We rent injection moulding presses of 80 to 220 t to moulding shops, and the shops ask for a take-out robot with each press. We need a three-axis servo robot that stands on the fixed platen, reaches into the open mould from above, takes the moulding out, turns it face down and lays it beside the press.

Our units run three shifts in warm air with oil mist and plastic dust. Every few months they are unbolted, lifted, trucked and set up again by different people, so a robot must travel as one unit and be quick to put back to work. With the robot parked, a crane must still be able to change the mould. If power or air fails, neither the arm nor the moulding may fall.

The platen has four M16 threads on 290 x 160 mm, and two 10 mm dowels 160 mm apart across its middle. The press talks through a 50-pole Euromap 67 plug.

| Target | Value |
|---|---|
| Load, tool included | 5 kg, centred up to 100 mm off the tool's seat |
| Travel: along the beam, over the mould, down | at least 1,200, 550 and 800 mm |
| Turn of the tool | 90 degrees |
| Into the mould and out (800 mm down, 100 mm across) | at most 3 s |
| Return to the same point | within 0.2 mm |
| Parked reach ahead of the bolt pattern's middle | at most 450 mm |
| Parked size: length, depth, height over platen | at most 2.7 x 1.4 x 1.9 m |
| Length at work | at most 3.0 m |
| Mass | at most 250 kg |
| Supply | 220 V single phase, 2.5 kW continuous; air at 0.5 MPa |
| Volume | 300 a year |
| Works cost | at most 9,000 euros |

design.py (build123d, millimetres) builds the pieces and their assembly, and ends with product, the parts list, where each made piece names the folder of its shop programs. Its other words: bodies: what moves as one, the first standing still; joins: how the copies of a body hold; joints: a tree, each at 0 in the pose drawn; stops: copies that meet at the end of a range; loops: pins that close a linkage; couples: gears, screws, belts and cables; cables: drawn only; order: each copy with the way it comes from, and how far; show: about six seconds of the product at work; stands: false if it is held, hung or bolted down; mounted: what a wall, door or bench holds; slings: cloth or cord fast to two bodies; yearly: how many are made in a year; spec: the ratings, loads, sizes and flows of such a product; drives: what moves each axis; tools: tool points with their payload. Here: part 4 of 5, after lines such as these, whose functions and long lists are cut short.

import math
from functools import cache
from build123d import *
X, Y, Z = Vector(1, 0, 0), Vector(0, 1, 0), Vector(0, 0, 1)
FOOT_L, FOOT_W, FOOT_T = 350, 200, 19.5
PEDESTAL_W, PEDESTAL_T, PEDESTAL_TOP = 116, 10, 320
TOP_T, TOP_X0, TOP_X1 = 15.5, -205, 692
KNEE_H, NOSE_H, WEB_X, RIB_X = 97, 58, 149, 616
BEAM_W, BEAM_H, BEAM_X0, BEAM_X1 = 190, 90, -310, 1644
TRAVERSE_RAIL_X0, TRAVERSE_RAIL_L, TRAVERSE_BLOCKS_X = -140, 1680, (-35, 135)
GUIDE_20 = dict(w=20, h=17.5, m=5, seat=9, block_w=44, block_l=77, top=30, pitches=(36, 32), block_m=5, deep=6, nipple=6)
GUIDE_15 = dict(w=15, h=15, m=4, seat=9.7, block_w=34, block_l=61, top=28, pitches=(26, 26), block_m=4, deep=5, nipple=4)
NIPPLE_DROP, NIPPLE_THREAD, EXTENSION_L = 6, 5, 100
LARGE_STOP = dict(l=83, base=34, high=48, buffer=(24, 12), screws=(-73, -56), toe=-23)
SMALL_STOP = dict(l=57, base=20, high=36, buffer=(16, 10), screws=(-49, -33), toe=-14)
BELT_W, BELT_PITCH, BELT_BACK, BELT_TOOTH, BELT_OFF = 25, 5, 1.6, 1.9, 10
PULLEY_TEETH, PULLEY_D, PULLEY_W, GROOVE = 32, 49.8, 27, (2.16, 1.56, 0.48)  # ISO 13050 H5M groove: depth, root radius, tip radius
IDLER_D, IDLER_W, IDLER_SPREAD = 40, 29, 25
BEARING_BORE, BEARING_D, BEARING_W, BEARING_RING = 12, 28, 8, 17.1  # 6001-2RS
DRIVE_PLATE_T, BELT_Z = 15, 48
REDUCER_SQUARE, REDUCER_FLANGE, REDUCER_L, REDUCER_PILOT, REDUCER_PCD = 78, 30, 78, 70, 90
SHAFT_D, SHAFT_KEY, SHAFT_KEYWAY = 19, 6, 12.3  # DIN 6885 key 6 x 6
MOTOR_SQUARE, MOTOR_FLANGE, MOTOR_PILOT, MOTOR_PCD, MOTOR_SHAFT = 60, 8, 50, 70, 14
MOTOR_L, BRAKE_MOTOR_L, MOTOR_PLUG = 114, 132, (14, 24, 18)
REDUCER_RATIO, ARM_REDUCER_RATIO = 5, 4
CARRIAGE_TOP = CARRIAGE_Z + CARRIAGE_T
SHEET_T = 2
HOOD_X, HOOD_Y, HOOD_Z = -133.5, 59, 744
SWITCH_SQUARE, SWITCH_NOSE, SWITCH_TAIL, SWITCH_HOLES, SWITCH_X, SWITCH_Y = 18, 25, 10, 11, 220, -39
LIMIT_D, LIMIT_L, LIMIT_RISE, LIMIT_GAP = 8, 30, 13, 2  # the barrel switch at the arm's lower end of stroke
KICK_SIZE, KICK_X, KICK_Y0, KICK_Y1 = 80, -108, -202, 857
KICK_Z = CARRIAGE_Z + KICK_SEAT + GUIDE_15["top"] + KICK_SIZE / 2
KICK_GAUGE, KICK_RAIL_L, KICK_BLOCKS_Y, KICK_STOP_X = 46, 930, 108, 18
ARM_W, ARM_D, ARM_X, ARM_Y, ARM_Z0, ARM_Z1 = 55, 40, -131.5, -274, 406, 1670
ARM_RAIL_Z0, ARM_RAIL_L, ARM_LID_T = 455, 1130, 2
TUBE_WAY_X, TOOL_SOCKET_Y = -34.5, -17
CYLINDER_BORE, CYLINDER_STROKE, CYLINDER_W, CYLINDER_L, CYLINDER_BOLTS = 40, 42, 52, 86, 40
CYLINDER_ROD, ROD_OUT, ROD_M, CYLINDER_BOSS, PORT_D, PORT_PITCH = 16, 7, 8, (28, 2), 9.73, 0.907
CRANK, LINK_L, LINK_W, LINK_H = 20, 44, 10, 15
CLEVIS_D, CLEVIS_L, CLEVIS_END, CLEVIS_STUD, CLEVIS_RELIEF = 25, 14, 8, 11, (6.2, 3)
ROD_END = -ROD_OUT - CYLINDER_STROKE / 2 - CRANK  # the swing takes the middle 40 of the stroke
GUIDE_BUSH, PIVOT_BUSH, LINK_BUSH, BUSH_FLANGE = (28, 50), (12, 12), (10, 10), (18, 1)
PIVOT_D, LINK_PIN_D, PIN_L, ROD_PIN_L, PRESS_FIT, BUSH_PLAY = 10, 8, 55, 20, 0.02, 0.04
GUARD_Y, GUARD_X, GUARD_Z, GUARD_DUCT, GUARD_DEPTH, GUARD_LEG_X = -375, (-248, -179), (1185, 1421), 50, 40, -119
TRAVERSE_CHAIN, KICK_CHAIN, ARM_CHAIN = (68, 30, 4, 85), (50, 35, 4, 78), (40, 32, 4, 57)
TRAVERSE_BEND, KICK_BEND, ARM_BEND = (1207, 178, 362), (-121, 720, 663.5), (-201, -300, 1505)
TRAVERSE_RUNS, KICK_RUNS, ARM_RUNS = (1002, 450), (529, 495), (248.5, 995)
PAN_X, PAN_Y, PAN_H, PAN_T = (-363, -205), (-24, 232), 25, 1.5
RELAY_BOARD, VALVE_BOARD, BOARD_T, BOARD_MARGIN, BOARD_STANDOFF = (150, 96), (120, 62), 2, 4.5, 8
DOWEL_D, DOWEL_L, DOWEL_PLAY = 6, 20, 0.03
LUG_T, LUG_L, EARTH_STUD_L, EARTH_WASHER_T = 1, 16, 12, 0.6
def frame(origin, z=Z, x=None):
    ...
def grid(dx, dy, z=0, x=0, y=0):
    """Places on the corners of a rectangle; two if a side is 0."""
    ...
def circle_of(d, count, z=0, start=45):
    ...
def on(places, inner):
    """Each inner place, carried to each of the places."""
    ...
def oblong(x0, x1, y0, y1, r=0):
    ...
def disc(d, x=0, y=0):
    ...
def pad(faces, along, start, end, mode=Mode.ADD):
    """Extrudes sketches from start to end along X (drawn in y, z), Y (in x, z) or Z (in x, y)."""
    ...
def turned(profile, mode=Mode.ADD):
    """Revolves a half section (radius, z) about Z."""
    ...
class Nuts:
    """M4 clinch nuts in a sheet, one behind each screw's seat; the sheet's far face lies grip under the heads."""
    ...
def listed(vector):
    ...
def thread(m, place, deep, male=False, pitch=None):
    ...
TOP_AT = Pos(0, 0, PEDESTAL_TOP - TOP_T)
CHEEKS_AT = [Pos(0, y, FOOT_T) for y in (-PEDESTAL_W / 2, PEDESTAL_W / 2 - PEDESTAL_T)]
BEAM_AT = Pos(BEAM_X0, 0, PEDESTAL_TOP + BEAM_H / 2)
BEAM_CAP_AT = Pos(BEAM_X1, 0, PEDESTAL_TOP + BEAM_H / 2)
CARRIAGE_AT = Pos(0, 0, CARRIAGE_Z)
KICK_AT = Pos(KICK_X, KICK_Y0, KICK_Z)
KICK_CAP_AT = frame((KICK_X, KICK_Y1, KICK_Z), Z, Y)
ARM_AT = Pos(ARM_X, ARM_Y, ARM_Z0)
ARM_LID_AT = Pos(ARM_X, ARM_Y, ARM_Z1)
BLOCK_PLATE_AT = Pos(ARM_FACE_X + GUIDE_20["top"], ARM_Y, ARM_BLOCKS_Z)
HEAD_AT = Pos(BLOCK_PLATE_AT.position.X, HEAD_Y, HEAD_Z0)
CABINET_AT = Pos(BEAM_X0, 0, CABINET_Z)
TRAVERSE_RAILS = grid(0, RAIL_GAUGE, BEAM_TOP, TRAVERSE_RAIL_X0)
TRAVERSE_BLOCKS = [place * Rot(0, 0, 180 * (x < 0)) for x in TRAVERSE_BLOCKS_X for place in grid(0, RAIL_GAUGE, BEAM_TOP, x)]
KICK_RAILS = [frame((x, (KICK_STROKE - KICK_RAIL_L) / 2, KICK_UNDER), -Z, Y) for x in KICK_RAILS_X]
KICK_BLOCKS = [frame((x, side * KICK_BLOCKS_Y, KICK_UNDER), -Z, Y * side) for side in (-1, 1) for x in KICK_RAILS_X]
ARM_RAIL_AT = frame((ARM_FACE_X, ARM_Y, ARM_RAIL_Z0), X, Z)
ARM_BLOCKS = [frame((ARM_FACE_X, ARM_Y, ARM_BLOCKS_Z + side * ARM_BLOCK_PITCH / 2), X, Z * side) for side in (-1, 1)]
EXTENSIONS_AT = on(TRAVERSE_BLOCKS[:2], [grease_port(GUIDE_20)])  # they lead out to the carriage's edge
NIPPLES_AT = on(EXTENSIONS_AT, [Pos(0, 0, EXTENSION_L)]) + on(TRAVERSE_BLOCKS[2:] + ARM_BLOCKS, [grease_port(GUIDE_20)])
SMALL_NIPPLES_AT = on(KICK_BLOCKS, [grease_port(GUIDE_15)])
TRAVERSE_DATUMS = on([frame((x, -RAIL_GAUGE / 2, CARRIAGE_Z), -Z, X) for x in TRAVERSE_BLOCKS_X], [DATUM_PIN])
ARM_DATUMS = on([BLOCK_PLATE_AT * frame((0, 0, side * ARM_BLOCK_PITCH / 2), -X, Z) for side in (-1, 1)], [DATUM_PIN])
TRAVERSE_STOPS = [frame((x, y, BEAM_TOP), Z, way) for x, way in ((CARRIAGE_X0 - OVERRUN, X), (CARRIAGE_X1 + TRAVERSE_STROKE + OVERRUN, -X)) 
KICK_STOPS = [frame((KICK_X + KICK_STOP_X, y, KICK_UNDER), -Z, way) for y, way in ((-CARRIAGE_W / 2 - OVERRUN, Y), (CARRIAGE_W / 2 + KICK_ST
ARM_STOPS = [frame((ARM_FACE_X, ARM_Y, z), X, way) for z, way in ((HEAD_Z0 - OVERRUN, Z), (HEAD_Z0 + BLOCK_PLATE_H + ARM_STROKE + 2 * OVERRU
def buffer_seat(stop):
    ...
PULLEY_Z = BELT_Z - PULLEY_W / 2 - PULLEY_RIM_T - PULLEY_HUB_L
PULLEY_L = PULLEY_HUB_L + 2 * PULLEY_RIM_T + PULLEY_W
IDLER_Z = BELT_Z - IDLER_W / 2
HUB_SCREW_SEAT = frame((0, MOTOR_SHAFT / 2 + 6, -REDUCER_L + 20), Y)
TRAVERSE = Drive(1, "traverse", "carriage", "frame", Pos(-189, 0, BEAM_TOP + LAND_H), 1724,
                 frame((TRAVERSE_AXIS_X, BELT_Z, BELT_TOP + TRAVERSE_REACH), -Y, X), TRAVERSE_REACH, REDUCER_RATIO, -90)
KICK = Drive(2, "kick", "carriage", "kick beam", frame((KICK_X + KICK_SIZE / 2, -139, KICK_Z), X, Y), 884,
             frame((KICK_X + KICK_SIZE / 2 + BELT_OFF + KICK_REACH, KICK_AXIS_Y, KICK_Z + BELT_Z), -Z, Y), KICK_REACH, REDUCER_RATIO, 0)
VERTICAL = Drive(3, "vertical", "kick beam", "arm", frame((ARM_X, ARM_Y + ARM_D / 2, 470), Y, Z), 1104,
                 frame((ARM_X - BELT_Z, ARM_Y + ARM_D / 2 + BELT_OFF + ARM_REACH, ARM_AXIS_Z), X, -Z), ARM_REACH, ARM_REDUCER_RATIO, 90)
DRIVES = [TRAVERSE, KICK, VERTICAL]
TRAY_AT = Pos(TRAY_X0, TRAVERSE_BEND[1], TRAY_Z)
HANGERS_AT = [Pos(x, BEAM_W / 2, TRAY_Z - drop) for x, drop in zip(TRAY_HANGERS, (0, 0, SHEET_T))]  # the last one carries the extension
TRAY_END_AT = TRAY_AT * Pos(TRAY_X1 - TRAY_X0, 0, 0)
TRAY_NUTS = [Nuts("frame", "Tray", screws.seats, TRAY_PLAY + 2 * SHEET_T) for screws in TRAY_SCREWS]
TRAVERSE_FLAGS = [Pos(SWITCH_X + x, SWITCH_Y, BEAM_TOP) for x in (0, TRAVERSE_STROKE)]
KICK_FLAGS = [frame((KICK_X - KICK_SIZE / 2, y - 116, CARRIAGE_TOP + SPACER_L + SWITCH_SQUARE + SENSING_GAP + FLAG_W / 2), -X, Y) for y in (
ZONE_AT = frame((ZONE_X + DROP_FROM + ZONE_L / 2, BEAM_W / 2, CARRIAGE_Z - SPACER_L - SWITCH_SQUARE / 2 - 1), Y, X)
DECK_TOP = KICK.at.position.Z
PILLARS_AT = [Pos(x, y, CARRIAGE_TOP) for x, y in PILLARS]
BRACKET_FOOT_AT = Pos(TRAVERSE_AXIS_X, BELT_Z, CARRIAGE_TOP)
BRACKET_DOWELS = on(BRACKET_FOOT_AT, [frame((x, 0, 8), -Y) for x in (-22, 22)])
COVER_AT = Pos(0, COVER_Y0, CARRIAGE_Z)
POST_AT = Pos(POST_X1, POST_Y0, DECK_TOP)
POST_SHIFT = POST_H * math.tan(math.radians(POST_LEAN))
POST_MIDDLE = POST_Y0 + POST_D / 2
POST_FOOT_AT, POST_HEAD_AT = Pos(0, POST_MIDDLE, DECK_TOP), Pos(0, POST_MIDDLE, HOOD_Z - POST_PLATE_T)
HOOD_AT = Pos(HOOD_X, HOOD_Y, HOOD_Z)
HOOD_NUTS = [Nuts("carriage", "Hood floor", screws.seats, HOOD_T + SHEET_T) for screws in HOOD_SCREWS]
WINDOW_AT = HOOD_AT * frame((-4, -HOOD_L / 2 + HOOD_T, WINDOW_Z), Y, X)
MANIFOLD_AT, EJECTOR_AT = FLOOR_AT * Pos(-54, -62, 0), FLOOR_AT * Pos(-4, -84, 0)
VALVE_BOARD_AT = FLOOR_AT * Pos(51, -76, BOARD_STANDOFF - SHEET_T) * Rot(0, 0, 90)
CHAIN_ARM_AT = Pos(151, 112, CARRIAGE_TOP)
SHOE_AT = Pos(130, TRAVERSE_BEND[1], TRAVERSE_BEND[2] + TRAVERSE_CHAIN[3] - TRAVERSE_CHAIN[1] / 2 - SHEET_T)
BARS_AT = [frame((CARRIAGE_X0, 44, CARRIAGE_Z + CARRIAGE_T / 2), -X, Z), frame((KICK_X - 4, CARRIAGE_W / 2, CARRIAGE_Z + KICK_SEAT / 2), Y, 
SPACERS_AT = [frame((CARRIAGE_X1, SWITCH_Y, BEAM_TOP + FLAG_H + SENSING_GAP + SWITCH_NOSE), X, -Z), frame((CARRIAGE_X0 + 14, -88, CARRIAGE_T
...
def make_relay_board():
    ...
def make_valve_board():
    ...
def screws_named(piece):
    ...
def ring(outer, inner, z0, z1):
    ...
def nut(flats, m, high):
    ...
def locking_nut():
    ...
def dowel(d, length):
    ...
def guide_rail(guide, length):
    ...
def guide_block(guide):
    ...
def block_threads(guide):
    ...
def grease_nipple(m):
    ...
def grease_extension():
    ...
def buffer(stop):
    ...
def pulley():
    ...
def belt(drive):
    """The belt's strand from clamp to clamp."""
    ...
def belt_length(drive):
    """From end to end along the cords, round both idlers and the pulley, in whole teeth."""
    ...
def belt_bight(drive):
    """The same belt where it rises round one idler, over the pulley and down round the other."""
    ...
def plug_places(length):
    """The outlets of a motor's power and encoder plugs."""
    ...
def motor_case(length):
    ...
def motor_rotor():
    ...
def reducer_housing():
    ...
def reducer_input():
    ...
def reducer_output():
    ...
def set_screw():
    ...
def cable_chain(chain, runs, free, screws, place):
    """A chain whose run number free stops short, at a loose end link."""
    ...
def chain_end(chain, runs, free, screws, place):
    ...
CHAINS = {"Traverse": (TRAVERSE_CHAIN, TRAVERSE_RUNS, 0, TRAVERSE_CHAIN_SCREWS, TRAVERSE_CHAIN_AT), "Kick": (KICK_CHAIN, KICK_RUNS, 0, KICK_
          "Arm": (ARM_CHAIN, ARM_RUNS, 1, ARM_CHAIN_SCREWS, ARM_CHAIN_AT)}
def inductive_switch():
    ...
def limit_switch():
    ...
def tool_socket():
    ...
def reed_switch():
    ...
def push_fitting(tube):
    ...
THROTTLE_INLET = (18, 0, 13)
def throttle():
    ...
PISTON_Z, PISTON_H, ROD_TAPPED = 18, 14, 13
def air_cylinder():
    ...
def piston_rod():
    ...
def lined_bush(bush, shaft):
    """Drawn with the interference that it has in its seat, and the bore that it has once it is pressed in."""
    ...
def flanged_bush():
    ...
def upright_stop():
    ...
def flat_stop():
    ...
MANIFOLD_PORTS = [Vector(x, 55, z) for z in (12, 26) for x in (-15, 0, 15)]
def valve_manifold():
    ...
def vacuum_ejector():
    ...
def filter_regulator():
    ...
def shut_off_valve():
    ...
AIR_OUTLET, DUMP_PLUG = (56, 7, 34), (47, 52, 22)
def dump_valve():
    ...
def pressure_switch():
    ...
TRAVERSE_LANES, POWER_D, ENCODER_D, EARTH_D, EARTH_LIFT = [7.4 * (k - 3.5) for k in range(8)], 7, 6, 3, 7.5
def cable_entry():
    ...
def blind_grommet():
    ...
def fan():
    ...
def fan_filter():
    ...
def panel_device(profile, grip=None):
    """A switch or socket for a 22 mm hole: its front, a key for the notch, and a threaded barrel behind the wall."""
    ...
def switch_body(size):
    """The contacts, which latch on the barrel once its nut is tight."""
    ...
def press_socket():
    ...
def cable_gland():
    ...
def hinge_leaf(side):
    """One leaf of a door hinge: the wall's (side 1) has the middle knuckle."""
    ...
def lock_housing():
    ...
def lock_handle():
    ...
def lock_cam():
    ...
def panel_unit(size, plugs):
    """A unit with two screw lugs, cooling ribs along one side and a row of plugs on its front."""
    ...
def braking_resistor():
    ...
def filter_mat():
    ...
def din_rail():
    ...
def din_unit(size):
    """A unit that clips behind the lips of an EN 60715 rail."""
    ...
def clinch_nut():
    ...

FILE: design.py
def weld_stud():
    with BuildPart() as stud:
        turned([(0, 0), (4, 0), (4, 1), (2.5, 1), (2.5, EARTH_STUD_L - 0.6), (1.9, EARTH_STUD_L), (0, EARTH_STUD_L)])
    return stud.part


def ring_lug():
    with BuildPart() as lug:
        pad(disc(10) + oblong(0, LUG_L, -2, 2) - disc(5.3), Z, 0, LUG_T)
        pad(disc(4.4, 0, 2.2), X, 7, LUG_L)
    return lug.part


# ---------------------------------------------------------------- cables and tubes

BLACK, GREY, ORANGE, BLUE, CLEAR, EARTH = "black rubber", "grey plastic", "orange plastic", "blue plastic", "white plastic", "green plastic"


def via(body, *points, r=None):
    return [(body, Vector(p), r) for p in points]


def cable(d, finish, *legs):
    """A cable through corners, each rounded to its own radius or to a little over three diameters."""
    corners = [corner for leg in legs for corner in leg]
    ways = [(b[1] - a[1]).normalized() for a, b in zip(corners, corners[1:])]
    through = [(corners[0][0], corners[0][1], ways[0])]
    for (body, p, r), before, after in zip(corners[1:-1], ways, ways[1:]):
        back = (r or 3.2 * d) * math.tan(math.radians(before.get_angle(after) / 2))
        through += [(body, p - before * back, before), (body, p + after * back, after)]
    through.append((corners[-1][0], corners[-1][1], ways[-1]))
    through = [t for t, last in zip(through, [None, *through]) if not last or (t[1] - last[1]).length > 1.5]
    return {"d": d, "finish": finish, "through": [[body, listed(p), listed(way)] for body, p, way in through]}


def point(place, x=0, y=0, z=0):
    return (place * Pos(x, y, z)).position


def in_chain(place, chain, runs, lane, bodies, outward=0):
    """From the mouth of a chain's first run, round its bend, to the mouth of the second."""
    r = chain[3] + outward
    return (via(bodies[0], point(place, -runs[0], lane, r)) + via(bodies[1], point(place, r, lane, r), point(place, r, lane, -r), r=r) + via(bodies[2], point(place, -runs[1], lane, -r)))


LOW_RUN, HIGH_RUN = (TRAVERSE_BEND[2] + side * TRAVERSE_CHAIN[3] for side in (-1, 1))
HOOD_LEVEL = HOOD_Z + 10


def front(place, size, x=0, y=0, plugs=False):
    """A point on the front of a unit on the mounting panel."""
    return point(place, x, y, size[2] + 12 * plugs)


def socket(place, size, plugs, name, x=0):
    return front(place, size, x, size[1] * ((plugs.index(name) + 0.5) / len(plugs) - 0.5), True)


def amplifier(n, name, x=0):
    return socket(AMPLIFIERS_AT[n], AMPLIFIER, AMPLIFIER_PLUGS, name, x)


def from_amplifier(n, k):
    """Straight out of the motor (k = 0) or encoder plug on an amplifier's front, down, and back under it to a lane."""
    start = amplifier(n, AMPLIFIER_PLUGS[k], 4 - 8 * k)
    out = start.Y - 44 - 8 * k
    return lambda y: [start, (start.X, out, start.Z), (start.X, out, LOW_RUN), (start.X, y, LOW_RUN)]


def from_terminals(x):
    """Up from the terminal blocks to a lane."""
    top = point(TERMINALS_AT, x, TERMINALS[1] / 2)
    return lambda y: [(top.X, y, top.Z), (top.X, y, LOW_RUN)]


def traverse_leg(k, start, x):
    """Lane k from its start, along the tray and through the traverse chain, to x behind the carriage."""
    lane = TRAVERSE_LANES[k]
    y = TRAVERSE_BEND[1] + lane
    return via("frame", *start(y)) + in_chain(TRAVERSE_CHAIN_AT, TRAVERSE_CHAIN, TRAVERSE_RUNS, lane, ("carriage", "frame", "frame"))[::-1] + via("carriage", (x, y, HIGH_RUN))


def post_leg(x, y=POST_MIDDLE):
    return via("carriage", (x, y, DECK_TOP - 2), (x - POST_SHIFT + 14, y, HOOD_Z - 22))


def up_the_post(k, start, x, top):
    leg = traverse_leg(k, start, x)
    return leg + via("carriage", (x, leg[-1][1].Y, 506), (x, POST_MIDDLE, 506)) + post_leg(x) + via("carriage", (x - POST_SHIFT + 14, POST_MIDDLE, top))


KICK_LANES = [-17.3, -13, -8.7, -3.5, 1.8, 5.8, 10.8, 17.4]


def kick_leg(k, lift=0):
    """Lane k through the kick chain and the hollow kick beam, and out of its side."""
    x, inside, y = KICK_BEND[0] + KICK_LANES[k], KICK_X + KICK_LANES[k], KICK_OUTLET_Y[1] - 10 - 6 * k
    low, down, level = KICK_BEND[2] - KICK_CHAIN[3] - lift, 115 + lift, KICK_Z + lift
    return (via("carriage", (x, 168, HOOD_LEVEL + lift)) + in_chain(KICK_CHAIN_AT, KICK_CHAIN, KICK_RUNS, -KICK_LANES[k], ("carriage", "kick beam", "kick beam"), lift)
            + via("kick beam", (inside, 165, low), (inside, down, low), (inside, down, level), (inside, y, level)))


ARM_LANES = [-11.5, -6.5, -1.5, 4.5, 11]


def arm_leg(k):
    """Lane k on through the arm's chain and its bracket, into the hollow arm."""
    x, y, z = ARM_BEND[0] + ARM_LANES[k], kick_leg(k)[-1][1].Y, GUARD_Z[0] + 26 + ARM_LANES[k]
    rear, front, inside = ARM_BEND[1] + ARM_CHAIN[3], ARM_BEND[1] - ARM_CHAIN[3], ARM_Y + 1 + 0.9 * ARM_LANES[k]
    return (kick_leg(k) + via("kick beam", (x, y, KICK_Z), (x, y - 38, 486), (x, rear, 486))
            + in_chain(ARM_CHAIN_AT, ARM_CHAIN, ARM_RUNS, -ARM_LANES[k], ("arm", "arm", "kick beam"))[::-1]
            + via("arm", (x, front, z), (GUARD_HOLE_X + 2, front, z), (GUARD_HOLE_X + 2, inside, z), (GUARD_HOLE_X + 2, inside, ARM_Z0 + 160)))


def wrist_leg(k, dx, dy, z):
    """Out of the arm's side, to a point over the adapter."""
    x, y = ARM_X + TUBE_WAY_X + dx, ARM_Y + dy
    return arm_leg(k) + via("arm", (GUARD_HOLE_X + 2, y, ARM_Z0 + 110), (GUARD_HOLE_X + 2, y, ARM_Z0 + z), (x, y, ARM_Z0 + z))


def wrist_tube(k, dx, dy, z, place):
    leg, end = wrist_leg(k, dx, dy, z), point(place, *THROTTLE_INLET)
    x, y, _ = leg[-1][1]
    return leg + via("arm", (x, y, end.Z), (x, end.Y, end.Z), end)


def from_port(port):
    return via("carriage", port, (port.X, 78, port.Z))


def plug(drive, length, k):
    return point(drive.motor, *plug_places(length)[k])


def motor_cables(k, d, finish):
    """The power (k = 0) or encoder cables of the three motors."""
    a, b, c = plug(TRAVERSE, MOTOR_L, k), plug(KICK, MOTOR_L, k), plug(VERTICAL, BRAKE_MOTOR_L, k)
    x, out = DECK_HOLE[0] + 4 - 8 * k, -16 - 9 * k
    kick = traverse_leg(2 + k, from_amplifier(1, k), x)
    head = kick_leg(7 - k)
    return [cable(d, finish, traverse_leg(k, from_amplifier(0, k), 92 - 10 * k), via("carriage", (92 - 10 * k, a.Y, a.Z), a)),
            cable(d, finish, kick, via("carriage", (x, kick[-1][1].Y, 494), (x, DECK_HOLE[1], 494), (x, DECK_HOLE[1], 612), (out, b.Y, 676), (out, b.Y, b.Z), b)),
            cable(d, finish, up_the_post(4 + k, from_amplifier(2, k), 5 - 9 * k, HOOD_LEVEL), via("carriage", (5 - 9 * k - POST_SHIFT + 14, POST_MIDDLE + 28, HOOD_LEVEL)), head,
                  via("kick beam", (-215, head[-1][1].Y, KICK_Z), (-285, c.Y, 556 - 10 * k), (c.X, c.Y, 556 - 10 * k), c))]


# The keyed plugs of the valve board and the terminals of the relay board stand along their edges
VALVE_TERMINALS = {"signal": (47, 0), "wrist and tool": (33, 22), "arm up": (18.5, 22), "arm down": (6, 22), "traverse end": (32, -22), "kick end": (18, -22), "drop zone": (4, -22),
                   "valves": (-44, 14), "vacuum switch": (-44, -14)}
TERMINAL_H = 10
RELAY_TERMINALS = {"supply": (-54, 40), "position": (54, 40), "controller": (67, 0), "press": (-67, 0)}


def valve_terminal(name):
    return point(VALVE_BOARD_AT, *VALVE_TERMINALS[name], BOARD_T)


def to_valve_board(name, high):
    end = valve_terminal(name)
    return via("carriage", (end.X, end.Y, high), end)


def switch_cable(name, corners, x):
    y, high = POST_MIDDLE - 13, HOOD_Z + 56
    return cable(3, BLACK, via("carriage", *corners, (x, y, corners[-1][2])), post_leg(x, y), via("carriage", (x - POST_SHIFT + 14, y, high)), to_valve_board(name, high))


def clip_terminal(place, size, level, x=0):
    return point(place, x, level * size[1] * 3 / 8, 0.72 * size[2])


def jumper(d, finish, a, b, y):
    """A wire between two points that face the door, carried across at y."""
    return cable(d, finish, via("frame", a, (a.X, y, a.Z), (b.X, y, b.Z), b))


def wall_lead(d, finish, a, b, y=44):
    """From the back of a switch or socket in the outer wall."""
    return cable(d, finish, via("frame", a, (a.X + 26, a.Y, a.Z), (b.X, y, b.Z), b))


def resistor_lead(x, end, y):
    start, gland = point(RESISTOR_AT, x, RESISTOR[1] / 2, RESISTOR[2] - 10), point(GLAND_AT, x)
    return cable(4, CLEAR, via("frame", start, (start.X, start.Y, gland.Z), (gland.X, y, gland.Z), (end.X, y, end.Z), end))


def cabinet_wires():
    relay = {name: point(RELAY_BOARD_AT, x, y, BOARD_T + TERMINAL_H) for name, (x, y) in RELAY_TERMINALS.items()}
    controller = lambda name, x=0: socket(CONTROLLER_AT, CONTROLLER, CONTROLLER_PLUGS, name, x)
    terminal = lambda level, x: clip_terminal(TERMINALS_AT, TERMINALS, level, x)
    safety = lambda level, x: clip_terminal(SAFETY_RELAY_AT, SAFETY_RELAY, level, x)
    press = lambda x, y: point(PRESS_SOCKET_AT, x, y, -PRESS_INSIDE)
    inlet, isolator, fan_lead = point(MAINS_AT, 4, 0, -MOUNT_L), point(ISOLATOR_AT, -12, 0, -ISOLATOR_BODY[2]), point(FAN_AT, 52, 30, 25)
    air_lane, coil, gauge = TRAVERSE_BEND[1] + TRAVERSE_LANES[7], point(REGULATOR_AT, *DUMP_PLUG), point(REGULATOR_AT, 38, 19, 55)
    return [
        # mains
        cable(6, BLACK, via("frame", inlet, inlet + X * 60, isolator + X * 30, isolator)),
        wall_lead(6, BLACK, point(ISOLATOR_AT, 12, 0, -ISOLATOR_BODY[2]), clip_terminal(BREAKER_AT, BREAKER, 1)),
        jumper(6, BLACK, clip_terminal(BREAKER_AT, BREAKER, -1), front(FILTER_AT, FILTER, 0, -16, True), 120),
        jumper(6, BLACK, front(FILTER_AT, FILTER, 0, 16, True), clip_terminal(CONTACTOR_AT, CONTACTOR, -1), 100),
        jumper(4, BLACK, front(FILTER_AT, FILTER, 14, 0), clip_terminal(SUPPLY_AT, SUPPLY, -1), 88),
        *[jumper(5, BLACK, clip_terminal(CONTACTOR_AT, CONTACTOR, 1, 14 - 14 * n), amplifier(n, "mains"), 6 - 7 * n) for n in range(3)],
        # DC links, braking resistor and bus
        resistor_lead(GLAND_WAYS[0], front(AMPLIFIERS_AT[2], AMPLIFIER, 15, 50), 50),
        *[jumper(4, CLEAR, front(AMPLIFIERS_AT[n + 1], AMPLIFIER, 14, 36), front(AMPLIFIERS_AT[n], AMPLIFIER, -14, 36), 56) for n in range(2)],
        jumper(4, GREY, controller("bus"), amplifier(2, "bus", -4), 50),
        *[jumper(4, GREY, amplifier(n + 1, "bus", 4), amplifier(n, "bus", -4), 50) for n in range(2)],
        # 24 V
        jumper(3, BLUE, clip_terminal(SUPPLY_AT, SUPPLY, 1), terminal(1, -21), 104),
        jumper(3, BLUE, terminal(1, -14), controller("supply"), 56),
        jumper(3, BLUE, terminal(1, -7), safety(1, 19), 96),
        jumper(3, BLUE, terminal(-1, -18), relay["supply"], 108),
        *[cable(2, finish, via("frame", fan_lead + Z * dz, fan_lead + Z * dz + X * 30, (terminal(-1, x).X, 60, terminal(-1, x).Z), terminal(-1, x))) for finish, dz, x in ((BLUE, 0, -10), (BLACK, -4, -3))],
        # into the safety relay: cabinet's button, pendant's button, the press's button, the press's gate, the resistor's thermal switch
        wall_lead(4, ORANGE, point(STOP_BUTTON_AT, 0, 0, -CONTACT_BLOCK[2]), safety(1, -19)),
        wall_lead(4, ORANGE, point(PENDANT_AT, 0, -4, -MOUNT_L), safety(1, -13)),
        wall_lead(4, ORANGE, press(-20, 12), safety(-1, -19)),
        wall_lead(4, ORANGE, press(-20, -12), safety(-1, -13)),
        resistor_lead(GLAND_WAYS[1], safety(1, -7), -16),
        # out of it: the press's stop circuit, the contactor with its mirror contact, the switched 24 V, the quick stop, and torque off at each amplifier
        wall_lead(4, ORANGE, press(0, -12), safety(-1, -7)),
        jumper(4, ORANGE, safety(-1, 0), clip_terminal(CONTACTOR_AT, CONTACTOR, -1, 16), 108),
        jumper(3, ORANGE, safety(-1, 14), terminal(-1, 4), 96),
        jumper(3, ORANGE, safety(1, -2), controller("signals", -4), 62),
        *[jumper(4, ORANGE, safety(1, 13 - 5 * n), amplifier(n, "safety"), 42 + 5 * n) for n in range(3)],
        # signals
        jumper(5, GREY, terminal(1, 2), controller("signals", 4), 34),
        jumper(3, GREY, terminal(-1, 18), relay["position"], 120),
        jumper(5, GREY, controller("relays"), relay["controller"], 26),
        wall_lead(6, GREY, point(PENDANT_AT, 0, 4, -MOUNT_L), controller("pendant")),
        wall_lead(6, GREY, press(20, 0), relay["press"]),
        # dump valve and pressure switch
        cable(4, BLACK, via("frame", *from_terminals(4)(air_lane), (coil.X, air_lane, LOW_RUN), (coil.X, air_lane, 250), (coil.X, coil.Y, 250), coil)),
        cable(3, BLACK, via("frame", point(REGULATOR_AT, 47, 42, 33), (gauge.X, gauge.Y, coil.Z - 10), gauge)),
    ]


def earth_wires():
    """A star from the earth terminals, with a terminal for each wire and a lug for each but the inlet's: to the inlet, floor, wall, lid, door, beam, carriage and kick beam."""
    floor, wall, lid, door, beam, carriage, kick = (lambda beyond=0, up=0, lug=lug: point(lug, LUG_L + beyond, 0, 2.2 + up) for lug in LUGS_AT)
    inlet, level = point(MAINS_AT, 4, -6, -MOUNT_L), LOW_RUN + EARTH_LIFT

    def from_bar(row, x, y):
        start = clip_terminal(EARTH_BAR_AT, EARTH_BAR, row, x)
        return via("frame", start, (start.X, y, start.Z))

    def through_entry(k):
        leg, y = from_bar(1, (16, 8, -16)[k], 130), TRAVERSE_BEND[1] + TRAVERSE_LANES[k]
        x = leg[-1][1].X
        return leg + via("frame", (x, 130, level), (x + 10, y, level), (BEAM_X0 + 12, y, level))

    chain = lambda k: in_chain(TRAVERSE_CHAIN_AT, TRAVERSE_CHAIN, TRAVERSE_RUNS, TRAVERSE_LANES[k], ("carriage", "frame", "frame"), -EARTH_LIFT)[::-1]
    head, x, y = kick_leg(6, EARTH_LIFT), -6, POST_MIDDLE + 14
    _, lane, high = chain(2)[-1][1]
    return [cable(EARTH_D, EARTH, *legs) for legs in (
        [from_bar(-1, -16, 74), via("frame", inlet + X * 30, inlet)],
        [from_bar(-1, -6, 90), via("frame", floor(40), floor())],
        [from_bar(-1, 6, 90), via("frame", wall(24, 60), wall(24), wall())],
        [from_bar(-1, 16, 100), via("frame", wall(-60, 30)), via("door", door(90, 40), door(30), door())],
        [from_bar(1, -2, -20), via("frame", lid(40, 40), lid(20), lid())],
        [through_entry(0), via("frame", (beam().X, TRAVERSE_BEND[1] + TRAVERSE_LANES[0], level), (beam().X, 112, level + 24), beam(22), beam())],
        [through_entry(1), chain(1), via("carriage", (124, *tuple(chain(1)[-1][1])[1:]), carriage(20), carriage())],
        [through_entry(2), chain(2), via("carriage", (x - 8, lane, high), (x - 8, lane, 520), (x, y, 520)), post_leg(x, y), via("carriage", (x - POST_SHIFT + 14, y, HOOD_LEVEL + EARTH_LIFT)), head,
         via("kick beam", (kick().X - 10, *tuple(head[-1][1])[1:]), kick(40, 10), kick(18), kick())])]


def cables():
    port = [point(MANIFOLD_AT, *p) for p in MANIFOLD_PORTS]
    outlet, vacuum, supply = point(REGULATOR_AT, *AIR_OUTLET), point(EJECTOR_AT, 0, 46, 10), point(EJECTOR_AT, 0, 46, 26)
    blow_off = point(EJECTOR_AT, 0, 46, 42)
    hose = lambda y: [outlet, (outlet.X, y, outlet.Z), (outlet.X, y, LOW_RUN)]
    grip_end, vacuum_end = (point(p, z=16) for p in TOOL_FITTINGS[:2])
    traverse_end, kick_end, arm_up = point(TRAVERSE_SWITCH_AT, -8.5), point(KICK_SWITCH_AT, -SWITCH_TAIL, 0, 4), point(ARM_SWITCH_AT, -SWITCH_TAIL, 0, 9)
    zone, arm_down, upper = point(ZONE_SWITCH_AT, -SWITCH_TAIL, 0, 9), point(LIMIT_AT, z=LIMIT_L), kick_leg(5, EARTH_LIFT)
    tool, tool_plug, low_reed, high_reed = wrist_leg(4, 0, 0, 38), point(TOOL_SOCKET_AT, z=-10), point(REEDS_AT[0], 12, 0, 2.5), point(REEDS_AT[1], 6, 0, 5)
    reeds = [tool_plug + X * 2, tool_plug + Vector(2, 0, 24), *[(tool_plug.X + 3.4, y, z) for y, z in ((ARM_Y + 3, tool_plug.Z + 24), (ARM_Y, high_reed.Z), (ARM_Y + 48, high_reed.Z))], (high_reed.X, ARM_Y + 48, high_reed.Z), high_reed]
    level, head, high = CARRIAGE_TOP + 3, kick_leg(5), HOOD_Z + 46
    solenoids, gauge = point(MANIFOLD_AT, 18, -38, 76), point(EJECTOR_AT, 0, -34, 84)
    from_board = lambda name, k: to_valve_board(name, high)[::-1] + via("carriage", (KICK_BEND[0] + KICK_LANES[k], 120, high))
    return [
        *motor_cables(0, POWER_D, ORANGE), *motor_cables(1, ENCODER_D, BLACK),
        cable(7, GREY, up_the_post(6, from_terminals(14), 23, HOOD_Z + 66), to_valve_board("signal", HOOD_Z + 66)),
        cable(6, BLUE, up_the_post(7, hose, 14, port[3].Z), via("carriage", (port[3].X, POST_MIDDLE, port[3].Z), port[3])),
        cable(4, BLUE, via("carriage", port[5], port[5] + Y * 20, (supply.X, port[5].Y + 20, supply.Z), supply)),
        cable(4, BLUE, via("carriage", port[4], port[4] + Y * 30, (blow_off.X, port[4].Y + 30, blow_off.Z), blow_off)),
        cable(4, BLUE, from_port(port[0]), wrist_tube(0, -1.8, -2.7, 66, THROTTLES_AT[0])),
        cable(4, BLUE, from_port(port[1]), wrist_tube(1, -1.8, 2.7, 52, THROTTLES_AT[1])),
        cable(4, CLEAR, from_port(port[2]), arm_leg(2), via("arm", grip_end + Z * 100, grip_end)),
        cable(6, CLEAR, from_port(vacuum), arm_leg(3), via("arm", vacuum_end + Z * 100, vacuum_end)),
        cable(4, BLACK, from_board("wrist and tool", 4), tool, via("arm", (tool_plug.X, tool_plug.Y, ARM_Z0 + 18), tool_plug)),
        cable(3, BLACK, via("arm", *reeds)),
        cable(3, BLACK, via("arm", point(REEDS_AT[1], -12, 0, 2.5), low_reed)),
        cable(3, BLACK, from_board("arm up", 5), head, via("kick beam", (-170, head[-1][1].Y, KICK_Z), (-170, -116, KICK_Z), (-170, -160, 490), (-160, -166, arm_up.Z), (arm_up.X, -166, arm_up.Z), arm_up)),
        cable(3, BLACK, from_board("arm down", 5), upper, via("kick beam", (-190, upper[-1][1].Y, upper[-1][1].Z), (-190, -196, upper[-1][1].Z), (-190, -196, arm_down.Z), (arm_down.X, -196, arm_down.Z), arm_down)),
        switch_cable("drop zone", [zone, (zone.X, 154, zone.Z), (zone.X, 154, 474), (zone.X, POST_MIDDLE - 13, 474)], 6),
        switch_cable("traverse end", [traverse_end, (77, SWITCH_Y, traverse_end.Z), (77, POST_MIDDLE - 13, traverse_end.Z)], 22),
        switch_cable("kick end", [kick_end, (kick_end.X, -20, level), (-40, -20, level), (-40, POST_MIDDLE - 13, level)], 14),
        cable(4, BLACK, to_valve_board("valves", HOOD_Z + 100)[::-1], via("carriage", (solenoids.X, solenoids.Y, HOOD_Z + 100), solenoids)),
        cable(3, BLACK, to_valve_board("vacuum switch", HOOD_Z + 108)[::-1], via("carriage", (gauge.X, gauge.Y, HOOD_Z + 108), gauge)),
        *cabinet_wires(), *earth_wires(),
    ]


# ---------------------------------------------------------------- the robot


def copies(piece, places):
    return [place * piece for place in places]


IDLERS_AT = [place for drive in DRIVES for place in drive.idlers]
BEARINGS_AT = on(IDLERS_AT, [Pos(0, 0, IDLER_Z + z) for z in (0, IDLER_W - BEARING_W)])
CLAMPS_AT = [place for drive in DRIVES for place in drive.clamps]
DOWELS = {"Bracket foot": BRACKET_DOWELS, "Head plate": HEAD_DOWELS, "Kick beam": FLANGE_DOWELS, "Beam flange": PLATE_DOWELS, "Carriage plate": TRAVERSE_DATUMS, "Block plate": ARM_DATUMS}  # by the piece that they are pressed into

if __name__ == "__main__":
    assembly = Compound(children=[
        make_foot(),  # Foot-1
        *copies(make_cheek(), CHEEKS_AT),  # Cheek
        *copies(make_web(), grid(2 * WEB_X, 0, FOOT_T)),  # Web
        Pos(RIB_X, 0, PEDESTAL_TOP - TOP_T) * make_nose_rib(),  # Nose rib-1
        TOP_AT * make_top_plate(),  # Top plate-1
        BEAM_AT * make_traverse_beam(),  # Traverse beam-1
        BEAM_CAP_AT * make_beam_cap(),  # Beam cap-1

        *copies(guide_rail(GUIDE_20, TRAVERSE_RAIL_L), TRAVERSE_RAILS),  # Traverse rail
        *copies(guide_block(GUIDE_20), TRAVERSE_BLOCKS),  # Traverse block
        *copies(make_large_stop(), TRAVERSE_STOPS),  # Large stop
        *copies(buffer(LARGE_STOP), on(TRAVERSE_STOPS, [buffer_seat(LARGE_STOP)])),  # Large buffer
        *copies(make_flag(), TRAVERSE_FLAGS + KICK_FLAGS),  # Flag
        ZONE_AT * make_zone_strip(),  # Zone strip-1
        *copies(grease_extension(), EXTENSIONS_AT),  # Grease extension
        *copies(grease_nipple(GUIDE_20["nipple"]), NIPPLES_AT),  # Grease nipple
        *copies(grease_nipple(GUIDE_15["nipple"]), SMALL_NIPPLES_AT),  # Small grease nipple
        TRAY_AT * make_tray(),  # Tray-1
        TRAY_END_AT * make_tray_extension(),  # Tray extension-1
        *copies(make_tray_hanger(), HANGERS_AT),  # Tray hanger
        TRAVERSE_CHAIN_AT * cable_chain(*CHAINS["Traverse"]),  # Traverse chain-1
        TRAVERSE_CHAIN_AT * chain_end(*CHAINS["Traverse"]),  # Traverse chain end-1
        KICK_CHAIN_AT * cable_chain(*CHAINS["Kick"]),  # Kick chain-1
        KICK_CHAIN_AT * chain_end(*CHAINS["Kick"]),  # Kick chain end-1
        ARM_CHAIN_AT * cable_chain(*CHAINS["Arm"]),  # Arm chain-1
        ARM_CHAIN_AT * chain_end(*CHAINS["Arm"]),  # Arm chain end-1
        TRAVERSE.run * belt(TRAVERSE),  # Traverse belt-1
        KICK.run * belt(KICK),  # Kick belt-1
        VERTICAL.run * belt(VERTICAL),  # Vertical belt-1
        TRAVERSE.at * belt_bight(TRAVERSE),  # Traverse bight-1
        KICK.at * belt_bight(KICK),  # Kick bight-1
        VERTICAL.at * belt_bight(VERTICAL),  # Vertical bight-1
        *copies(make_clamp_base(), CLAMPS_AT),  # Clamp base
        *copies(make_clamp_cap(), on(CLAMPS_AT, [Pos(0, 0, BELT_OFF)])),  # Clamp cap
        *copies(make_tension_block(), [TRAVERSE.tensioner, VERTICAL.tensioner]),  # Tension block
        KICK.tensioner * make_tension_block(),  # Black tension block-1
        *copies(motor_case(MOTOR_L), [TRAVERSE.motor, KICK.motor]),  # Servo motor
        *copies(motor_rotor(), [TRAVERSE.motor, KICK.motor]),  # Servo rotor
        VERTICAL.motor * motor_case(BRAKE_MOTOR_L),  # Brake motor-1
        VERTICAL.motor * motor_rotor(),  # Brake motor rotor-1
        *copies(reducer_housing(), [TRAVERSE.reducer, KICK.reducer]),  # Reducer
        *copies(reducer_input(), [TRAVERSE.reducer, KICK.reducer]),  # Reducer input
        *copies(reducer_output(), [TRAVERSE.at, KICK.at]),  # Reducer output
        VERTICAL.reducer * reducer_housing(),  # Arm reducer-1
        VERTICAL.reducer * reducer_input(),  # Arm reducer input-1
        VERTICAL.at * reducer_output(),  # Arm reducer output-1
        *copies(set_screw(), [drive.reducer * HUB_SCREW_SEAT for drive in DRIVES]),  # Hub screw
        *copies(pulley(), [drive.pulley for drive in DRIVES]),  # Pulley
        *copies(make_pulley_disc(), [drive.pulley * Pos(0, 0, PULLEY_L) for drive in DRIVES]),  # Pulley disc
        *copies(make_idler_stud(), on(IDLERS_AT, [Pos(0, 0, DRIVE_PLATE_T)])),  # Idler stud
        *copies(make_idler(), on(IDLERS_AT, [Pos(0, 0, IDLER_Z)])),  # Idler
        *copies(ring(BEARING_RING, BEARING_BORE, 0, BEARING_W), BEARINGS_AT),  # Bearing inner ring
        *copies(ring(BEARING_D, BEARING_RING, 0, BEARING_W), BEARINGS_AT),  # Bearing outer ring
        *copies(make_bearing_sleeve(), on(IDLERS_AT, [Pos(0, 0, IDLER_Z + BEARING_W)])),  # Bearing sleeve
        *copies(ring(15, 5.3, 0, 1.2), on(IDLERS_AT, [Pos(0, 0, IDLER_Z + IDLER_W)])),  # Idler washer
        CARRIAGE_AT * make_carriage_plate(),  # Carriage plate-1
        TRAVERSE.at * make_drive_bracket(),  # Drive bracket-1
        BRACKET_FOOT_AT * make_bracket_foot(),  # Bracket foot-1
        *copies(make_pillar(), PILLARS_AT),  # Pillar
        KICK.at * make_kick_deck(),  # Kick deck-1
        COVER_AT * make_carriage_cover(),  # Carriage cover-1
        POST_FOOT_AT * make_post_foot(),  # Post foot-1
        POST_AT * make_post(),  # Post-1
        POST_HEAD_AT * make_post_head(),  # Post head-1
        HOOD_AT * make_hood_floor(),  # Hood floor-1
        HOOD_AT * make_hood(),  # Hood-1
        WINDOW_AT * make_window(),  # Window-1
        MANIFOLD_AT * valve_manifold(),  # Valve manifold-1
        EJECTOR_AT * vacuum_ejector(),  # Vacuum ejector-1
        VALVE_BOARD_AT * make_valve_board(),  # Valve board-1
        CHAIN_ARM_AT * make_chain_arm(),  # Chain arm-1
        SHOE_AT * make_chain_shoe(),  # Chain shoe-1
        *copies(make_transport_bar(), BARS_AT),  # Transport bar
        *copies(make_switch_spacer(), SPACERS_AT),  # Switch spacer
        *copies(inductive_switch(), [TRAVERSE_SWITCH_AT, ARM_SWITCH_AT, ZONE_SWITCH_AT]),  # Inductive switch
        KICK_SWITCH_AT * inductive_switch(),  # Top sensing switch-1
        LIMIT_AT * limit_switch(),  # Limit switch-1
        LIMIT_NUT_AT * nut(13, LIMIT_D, 4),  # Limit nut-1
        KICK_AT * make_kick_beam(),  # Kick beam-1
        KICK_CAP_AT * make_kick_cap(),  # Kick cap-1
        GLIDE_AT * make_glide_strip(),  # Glide strip-1
        *copies(guide_rail(GUIDE_15, KICK_RAIL_L), KICK_RAILS),  # Kick rail
        *copies(guide_block(GUIDE_15), KICK_BLOCKS),  # Kick block
        *copies(make_small_stop(), KICK_STOPS + ARM_STOPS),  # Small stop
        *copies(buffer(SMALL_STOP), on(KICK_STOPS + ARM_STOPS, [buffer_seat(SMALL_STOP)])),  # Small buffer
        KICK_AT * make_beam_flange(),  # Beam flange-1
        HEAD_AT * make_head_plate(),  # Head plate-1
        BLOCK_PLATE_AT * make_block_plate(),  # Block plate-1
        VERTICAL.at * make_motor_plate(),  # Motor plate-1
        GRILLE_AT * make_grille_cover(),  # Grille cover-1
        GUIDE_AT * make_chain_guide(),  # Chain guide-1
        ARM_AT * make_arm(),  # Arm-1
        ARM_LID_AT * make_arm_lid(),  # Arm lid-1
        ARM_RAIL_AT * guide_rail(GUIDE_20, ARM_RAIL_L),  # Arm rail-1
        *copies(guide_block(GUIDE_20), ARM_BLOCKS),  # Arm block
        GUARD_AT * make_chain_bracket(),  # Chain bracket-1
        GUARD_AT * make_bracket_liner(),  # Bracket liner-1
        *copies(make_bracket_gusset(), on(GUARD_AT, [Pos(), Pos(0, 0, GUARD_DUCT - SHEET_T)])),  # Bracket gusset
        ARM_AT * make_wrist_adapter(),  # Wrist adapter-1
        CYLINDER_AT * air_cylinder(),  # Air cylinder-1
        CYLINDER_AT * piston_rod(),  # Piston rod-1
        CYLINDER_AT * make_wrist_fork(),  # Wrist fork-1
        CYLINDER_AT * Pos(0, 0, -GUIDE_SEAT) * lined_bush(GUIDE_BUSH, CLEVIS_D - BUSH_PLAY),  # Guide bush-1
        *copies(flanged_bush(), BUSHES_AT),  # Bush
        *copies(lined_bush(LINK_BUSH, LINK_PIN_D), on([CRANK_PIN_AT, ROD_PIN_AT], [ALONG_X * Pos(0, 0, -LINK_W / 2)])),  # Link bush
        WRIST_STOPS_AT[0] * upright_stop(),  # Upright stop-1
        WRIST_STOPS_AT[1] * flat_stop(),  # Flat stop-1
        *copies(nut(10, 6, 3), WRIST_STOPS_AT),  # Stop nut
        PIVOT_AT * make_tool_flap(),  # Tool flap-1
        CRANK_PIN_AT * make_wrist_link(),  # Wrist link-1
        ROD_PIN_AT * make_rod_clevis(),  # Rod clevis-1
        PIVOT_AT * ALONG_X * Pos(0, 0, -PIN_L / 2) * dowel(PIVOT_D, PIN_L),  # Pivot pin-1
        CRANK_PIN_AT * ALONG_X * Pos(0, 0, -PIN_L / 2) * dowel(LINK_PIN_D, PIN_L),  # Crank pin-1
        ROD_PIN_AT * ALONG_X * Pos(0, 0, -ROD_PIN_L / 2) * dowel(LINK_PIN_D, ROD_PIN_L),  # Rod pin-1
        *copies(dowel(DOWEL_D, DOWEL_L), on(sum(DOWELS.values(), []), [Pos(0, 0, -DOWEL_L / 2)])),  # Dowel
        *copies(push_fitting(4), FITTINGS_AT),  # Push fitting
        *copies(push_fitting(6), VACUUM_FITTINGS_AT),  # Vacuum fitting
        *copies(throttle(), THROTTLES_AT),  # Throttle
        TOOL_SOCKET_AT * tool_socket(),  # Tool socket-1
        *copies(reed_switch(), REEDS_AT),  # Reed switch
        CABINET_AT * make_beam_wall(),  # Beam wall-1
        CABINET_AT * make_outer_wall(),  # Outer wall-1
        CABINET_AT * make_cabinet_floor(),  # Cabinet floor-1
        CABINET_AT * make_cabinet_roof(),  # Cabinet roof-1
        CABINET_AT * make_cabinet_lid(),  # Cabinet lid-1
        CABINET_AT * make_lid_sill(),  # Lid sill-1
        PAN_AT * make_drip_pan(),  # Drip pan-1
        *copies(ring(PAN_POST_D, 4, 0, PAN_H), PAN_POSTS),  # Pan standoff
        CABINET_AT * filter_mat(),  # Filter mat-1
        CABINET_AT * make_door_frame(),  # Door frame-1
        CABINET_AT * make_door_sill(),  # Door sill-1
        CABINET_AT * make_door_gasket(),  # Door gasket-1
        BEAM_AT * make_doubler(),  # Doubler-1
        CABINET_AT * make_door(),  # Door-1
        *copies(hinge_leaf(1), HINGES_AT),  # Hinge wall leaf
        *copies(hinge_leaf(-1), HINGES_AT),  # Hinge door leaf
        LOCK_AT * lock_housing(),  # Lock housing-1
        SPINDLE_AT * lock_handle(),  # Lock handle-1
        SPINDLE_AT * lock_cam(),  # Lock cam-1
        *copies(blind_grommet(), GROMMETS_AT),  # Grommet
        ENTRY_AT * cable_entry(),  # Cable entry-1
        REGULATOR_AT * filter_regulator(),  # Filter regulator-1
        REGULATOR_AT * shut_off_valve(),  # Shut-off valve-1
        REGULATOR_AT * dump_valve(),  # Dump valve-1
        REGULATOR_AT * pressure_switch(),  # Pressure switch-1
        FAN_AT * fan(),  # Fan-1
        FAN_FILTER_AT * fan_filter(),  # Fan filter-1
        STOP_BUTTON_AT * panel_device([(15, 0), (15, 8), (9, 8), (9, 18), (20, 18), (20, 30, 8), (0, 30)]),  # Stop button-1
        ISOLATOR_AT * panel_device([(24, 0), (24, 5), (15, 5), (15, 10), (0, 10)], (-4, 4, -20, 20, 10, 24)),  # Isolator-1
        STOP_BUTTON_AT * switch_body(CONTACT_BLOCK),  # Contact block-1
        ISOLATOR_AT * switch_body(ISOLATOR_BODY),  # Isolator body-1
        MAINS_AT * panel_device([(15, 0), (15, 3), (12, 3), (12, 14), (9, 14), (9, 4), (0, 4)]),  # Mains socket-1
        PENDANT_AT * panel_device([(14, 0), (14, 3), (11, 3), (11, 12), (8, 12), (8, 4), (0, 4)]),  # Signal socket-1
        PRESS_SOCKET_AT * press_socket(),  # Press socket-1
        GLAND_AT * cable_gland(),  # Cable gland-1
        GLAND_AT * Pos(0, 0, -SHEET_T - 5) * nut(22, GLAND_D, 5),  # Gland nut-1
        *copies(nut(27, MOUNT_D, 5), on(MOUNTS_AT, [Pos(0, 0, -SHEET_T - 5)])),  # Lock nut
        *copies(weld_stud(), EARTH_STUDS_AT),  # Earth stud
        *copies(ring(10, 5.3, 0, EARTH_WASHER_T), EARTH_WASHERS_AT),  # Earth washer
        *copies(ring_lug(), LUGS_AT),  # Earth lug
        *copies(locking_nut(), on(LUGS_AT[: len(EARTH_STUDS_AT)], [Pos(0, 0, LUG_T)])),  # Earth nut
        *copies(clinch_nut(), [place for group in Nuts.every for place in group.places]),  # Clinch nut
        *copies(nut(8, 5, PANEL_GAP), PANEL_POSTS),  # Panel spacer
        PANEL_AT * make_mounting_panel(),  # Mounting panel-1
        *copies(panel_unit(AMPLIFIER, len(AMPLIFIER_PLUGS)), AMPLIFIERS_AT),  # Servo amplifier
        CONTROLLER_AT * panel_unit(CONTROLLER, len(CONTROLLER_PLUGS)),  # Controller-1
        RESISTOR_AT * braking_resistor(),  # Braking resistor-1
        FILTER_AT * panel_unit(FILTER, 2),  # Mains filter-1
        DIN_AT * din_rail(),  # Top hat rail-1
        BREAKER_AT * din_unit(BREAKER),  # Breaker-1
        CONTACTOR_AT * din_unit(CONTACTOR),  # Contactor-1
        SAFETY_RELAY_AT * din_unit(SAFETY_RELAY),  # Safety relay-1
        SUPPLY_AT * din_unit(SUPPLY),  # Power supply-1
        TERMINALS_AT * din_unit(TERMINALS),  # Terminal block-1
        EARTH_BAR_AT * din_unit(EARTH_BAR),  # Earth terminals-1
        RELAY_BOARD_AT * make_relay_board(),  # Relay board-1
        *copies(ring(4.2, 3, 0, BOARD_STANDOFF), RELAY_STANDOFFS + VALVE_STANDOFFS),  # Standoff
        *screws_named("Button screw M3x6"),  # Button screw M3x6
        *screws_named("Button screw M3x8"),  # Button screw M3x8
        *screws_named("Button screw M4x6"),  # Button screw M4x6
        *screws_named("Button screw M4x8"),  # Button screw M4x8
        *screws_named("Button screw M4x10"),  # Button screw M4x10
        *screws_named("Button screw M4x12"),  # Button screw M4x12
        *screws_named("Button screw M4x16"),  # Button screw M4x16
        *screws_named("Button screw M5x8"),  # Button screw M5x8
        *screws_named("Button screw M5x10"),  # Button screw M5x10
        *screws_named("Button screw M5x12"),  # Button screw M5x12
        *screws_named("Button screw M6x16"),  # Button screw M6x16
        *screws_named("Cap screw M3x25"),  # Cap screw M3x25
        *screws_named("Cap screw M3x50"),  # Cap screw M3x50
        *screws_named("Cap screw M4x12"),  # Cap screw M4x12
        *screws_named("Cap screw M4x16"),  # Cap screw M4x16
        *screws_named("Cap screw M5x12"),  # Cap screw M5x12
        *screws_named("Cap screw M5x16"),  # Cap screw M5x16
        *screws_named("Cap screw M5x20"),  # Cap screw M5x20
        *screws_named("Cap screw M5x25"),  # Cap screw M5x25
        *screws_named("Cap screw M5x110"),  # Cap screw M5x110
        *screws_named("Cap screw M6x12"),  # Cap screw M6x12
        *screws_named("Cap screw M6x16"),  # Cap screw M6x16
        *screws_named("Cap screw M6x20"),  # Cap screw M6x20
        *screws_named("Cap screw M6x25"),  # Cap screw M6x25
        *screws_named("Cap screw M6x30"),  # Cap screw M6x30
        *screws_named("Cap screw M6x35"),  # Cap screw M6x35
        *screws_named("Cap screw M8x20"),  # Cap screw M8x20
        *screws_named("Cap screw M8x25"),  # Cap screw M8x25
        *screws_named("Cap screw M8x30"),  # Cap screw M8x30
        *screws_named("Cap screw M8x130"),  # Cap screw M8x130
    ])


# ---------------------------------------------------------------- the product

WHITE, GREEN, BLACK_PAINT = "#e9e9e6 paint", "#9ccb1f paint", "#1c1c1c paint"
ALUMINIUM, PROFILE, PLATE, SHEET = "aluminium 6061-T6", "aluminium 6063-T6", "mild steel S235", "steel DC01"


def made(material, finish, *names):
    return {name: {"folder": name.lower().replace(" ", "_"), "material": material, "finish": finish} for name in names}


def bought(name, material, finish, grams=None, threads=None):
    return {"bought": name, "material": material, "finish": finish, **({"grams": grams} if grams else {}), **({"threads": threads} if threads else {})}


def names(piece, *numbers):
    return [f"{piece}-{n}" for n in numbers or (1,)]


def each(*pieces):
    return [f"{piece}-1" for piece in pieces]


def motor_pieces(motor, rotor, brake):
    kind = "AC servo motor 220 V 600 W 3.5 A, high inertia 0.9 kg cm2, 1.91 N m, 3000 rpm, 60 mm flange, multi-turn absolute encoder" + ", 24 V spring brake 2 N m" * brake
    return {motor: bought(kind, "aluminium", BLACK_PAINT, 1600 if brake else 1150), rotor: bought(kind, "steel", "steel", 600)}


def reducer_pieces(reducer, ratio):
    kind = f"planetary reducer {ratio}:1, 78 mm flange, 19 mm keyed shaft, sealed for life"
    flanges = [thread(6, p, 14) for p in circle_of(REDUCER_PCD, 4)] + [thread(5, p * Rot(180, 0, 0), 12) for p in circle_of(MOTOR_PCD, 4, -REDUCER_L)]
    return {reducer: bought(kind, "aluminium", "aluminium", 900, flanges),
            f"{reducer} input": bought(kind, "steel", "steel", 140, [thread(5, HUB_SCREW_SEAT * Pos(0, 0, 2), 8)]),
            f"{reducer} output": bought(kind, "steel", "steel", 560, [thread(6, Pos(0, 0, PULLEY_Z + PULLEY_L - 1), 16)])}


def guide_pieces(axis, guide, length, rail_grams, block_grams):
    kind = f"linear guide, size {guide['w']} (HGH{guide['w']}CA), chrome plated rail {length} long"
    return {f"{axis} rail": bought(kind, "hardened steel", "chrome", rail_grams), f"{axis} block": bought(kind, "hardened steel", "blackened steel", block_grams, block_threads(guide))}


def belt_pieces(drive):
    kind, axis = f"toothed belt HTD 5M-25, high-flex steel cord, open length {belt_length(drive)}", drive.name.capitalize()
    return {f"{axis} {part}": bought(kind, "TPU", "black plastic") for part in ("belt", "bight")}


def chain_pieces(axis, grams):
    (w, h, wall, r), _, free, screws, place = CHAINS[axis]
    kind = f"cable chain {h - 2 * wall} x {w - 2 * wall}, R{r}, crossbars that snap open, with end brackets and strain relief"
    fixed, loose = (screws[k].threads(place, SHEET_T, 4) for k in (1 - free, free))
    return {f"{axis} chain": bought(kind, "PA6-GF30", "black plastic", grams, None if axis == "Kick" else fixed), f"{axis} chain end": bought(kind, "PA6-GF30", "black plastic", threads=loose)}


def lined(kind, d, bush):
    return bought(f"steel-backed PTFE {kind} ISO 3547, {d} x {bush[0]} x {bush[1]}, maintenance free", "steel", "bronze")


MOUNT_THREAD = [thread(MOUNT_D, Pos(), 12, True, 1)]
CYLINDER = f"compact air cylinder RQ, {CYLINDER_BORE} bore x {CYLINDER_STROKE} stroke, double acting, with head boss, adjustable air cushions and magnet"
AIR_UNIT = "air service unit G1/4: lockable shut-off valve, filter regulator with gauge, 24 V soft-start dump valve and 24 V pressure switch"
STOP_BUTTON, ISOLATOR = "emergency stop button 22 mm, two break contacts, 24 V", "rotary isolator switch 22 mm, two poles, 250 V 20 A"
PIECES = {
    **made(PLATE, WHITE, "Foot", "Cheek", "Web", "Nose rib", "Top plate", "Tray hanger", "Chain arm", "Doubler", "Post foot", "Post head"),
    **made(PLATE, "blackened steel", "Flag", "Zone strip"),
    **made(PLATE, "zinc steel", "Clamp cap", "Pulley disc", "Transport bar"),
    **made(PROFILE, WHITE, "Traverse beam", "Kick beam", "Arm"),
    **made(ALUMINIUM, WHITE, "Carriage plate", "Drive bracket", "Bracket foot", "Kick deck", "Beam flange", "Head plate", "Block plate", "Motor plate", "Wrist adapter", "Wrist fork", "Tool flap"),
    **made(ALUMINIUM, "aluminium", "Clamp base", "Idler", "Bearing sleeve", "Pillar", "Switch spacer"),
    **made(ALUMINIUM, WHITE, "Tension block"),
    "Black tension block": made(ALUMINIUM, BLACK_PAINT, "Tension block")["Tension block"],
    **made(ALUMINIUM, BLACK_PAINT, "Large stop", "Small stop"),
    **made("steel C45", "blackened steel", "Idler stud", "Wrist link"),
    **made("stainless steel 303", "steel", "Rod clevis"),
    **made(SHEET, WHITE, "Tray", "Tray extension", "Carriage cover", "Post", "Chain shoe", "Grille cover", "Chain guide", "Arm lid"),
    **made(SHEET, WHITE, "Beam wall", "Outer wall", "Cabinet floor", "Cabinet roof", "Cabinet lid", "Lid sill", "Door frame", "Door sill", "Door"),
    **made(SHEET, GREEN, "Hood", "Hood floor", "Chain bracket", "Bracket liner", "Bracket gusset"),
    **made("galvanised steel DX51D", "zinc steel", "Mounting panel", "Drip pan"),
    **made("ASA", "#9ccb1f plastic", "Beam cap", "Kick cap"),
    **made("ABS", "#e9e9e6 plastic", "Glide strip"),
    **made("acrylic", "#4f7a12 plastic", "Window"),
    **made("foam", "black rubber", "Door gasket"),
    **made("FR4", "green plastic", "Relay board", "Valve board"),
    **guide_pieces("Traverse", GUIDE_20, TRAVERSE_RAIL_L, 3710, 300), **guide_pieces("Kick", GUIDE_15, KICK_RAIL_L, 1345, 180), **guide_pieces("Arm", GUIDE_20, ARM_RAIL_L, 2500, 300),
    **motor_pieces("Servo motor", "Servo rotor", False), **motor_pieces("Brake motor", "Brake motor rotor", True),
    **reducer_pieces("Reducer", REDUCER_RATIO), **reducer_pieces("Arm reducer", ARM_REDUCER_RATIO),
    **belt_pieces(TRAVERSE), **belt_pieces(KICK), **belt_pieces(VERTICAL),
    **chain_pieces("Traverse", 1500), **chain_pieces("Kick", 900), **chain_pieces("Arm", 750),
    **{f"{size} buffer": bought("polyurethane buffer {} x {} with M6 stud".format(*stop["buffer"]), "TPU", "black rubber", threads=[thread(6, Pos(), 6, True)]) for size, stop in (("Large", LARGE_STOP), ("Small", SMALL_STOP))},
    **{piece: bought(f"funnel grease nipple DIN 3405, M{m}", "steel", "zinc steel", threads=[thread(m, Pos(), NIPPLE_THREAD, True)])
       for piece, m in (("Grease nipple", GUIDE_20["nipple"]), ("Small grease nipple", GUIDE_15["nipple"]))},
    "Grease extension": bought(f"grease nipple extension M6 x {EXTENSION_L}", "steel", "zinc steel", threads=[thread(6, Pos(), NIPPLE_THREAD, True), thread(6, Pos(0, 0, EXTENSION_L), NIPPLE_THREAD + 1)]),
    "Pulley": bought(f"timing pulley HTD {PULLEY_TEETH}-5M-{BELT_W}, two flanges, bore {SHAFT_D} H7 with keyway", "aluminium", "aluminium"),
    "Hub screw": {"bought": "ISO4026 M5x6"},
    "Bearing inner ring": {"bought": "BEARING 6001"},
    "Bearing outer ring": {"bought": "BEARING 6001"},
    "Idler washer": bought("washer ISO 7093, 5.3 x 15 x 1.2", "steel", "zinc steel"),
    "Dowel": {"bought": f"ISO2338 {DOWEL_D}x{DOWEL_L}"},
    "Clinch nut": {"bought": "CLINCH M4"},
    **{piece: bought(f"hardened and ground pin ISO 8734, {d} m6 x {length}", "hardened steel", "steel")
       for piece, d, length in (("Pivot pin", PIVOT_D, PIN_L), ("Crank pin", LINK_PIN_D, PIN_L), ("Rod pin", LINK_PIN_D, ROD_PIN_L))},
    "Guide bush": lined("bush", CLEVIS_D, GUIDE_BUSH), "Bush": lined("flanged bush", PIVOT_D, PIVOT_BUSH), "Link bush": lined("bush", LINK_PIN_D, LINK_BUSH),
    "Upright stop": bought("stop bolt M6 x 14, hardened head with a urethane core", "hardened steel", "blackened steel", threads=[thread(6, Pos(0, 0, UPRIGHT_OUT - 5), UPRIGHT_L, True)]),

    "Flat stop": bought("stop screw M6 x 20, hardened tip with a urethane core", "hardened steel", "blackened steel", threads=[thread(6, Pos(0, 0, FLAT_IN + FLAT_L), FLAT_L, True)]),
    "Stop nut": {"bought": "ISO4035 M6"},
    "Air cylinder": bought(CYLINDER, "aluminium", WHITE, 420, [thread(PORT_D, p, 5.5, pitch=PORT_PITCH) for p in CYLINDER_PORTS] + REED_SCREWS.threads(CYLINDER_AT, 5, 3.5)),
    "Piston rod": bought(CYLINDER, "steel", "chrome", 150, [thread(ROD_M, frame((0, 0, ROD_END), -Z), ROD_TAPPED)]),
    "Throttle": bought("meter-out speed controller G1/8, swivel elbow for 4 mm tube", "brass", "chrome", 18, [thread(PORT_D, Pos(), 5, True, PORT_PITCH)]),
    "Tool socket": bought("M8 socket, four poles, 24 V, for the tool's part sensor", "brass", "chrome", 8, [thread(8, Pos(), 10, True, 1)]),
    **{piece: bought(f"push-in fitting M5 for {tube} mm tube", "brass", "chrome", 5, [thread(5, Pos(), 4, True)]) for piece, tube in (("Push fitting", 4), ("Vacuum fitting", 6))},
    "Reed switch": bought("reed switch 24 V for cylinders", "PA6", "black plastic", 8),
    "Inductive switch": bought("inductive proximity switch 18 x 18, 24 V NPN, 5 mm, front sensing", "ABS", "orange plastic", 45),
    "Top sensing switch": bought("inductive proximity switch 18 x 18, 24 V NPN, 5 mm, top sensing", "ABS", "black plastic", 45),
    "Limit switch": bought("inductive proximity switch M8 x 1, 24 V NPN, 3 mm, flush", "brass", "chrome", 15, [thread(LIMIT_D, Pos(0, 0, LIMIT_L), LIMIT_L, True, 1)]),
    "Limit nut": {"bought": "ISO4035 M8x1"},
    "Valve manifold": bought("manifold with a 5/3 closed-centre valve, two normally open 3/2 valves behind check valves and a normally closed 2/2 blow-off valve, 24 V 2.5 W, with silencers", "aluminium", "aluminium", 620, [thread(4, p * Rot(180, 0, 0), 10) for p in grid(0, 90)]),
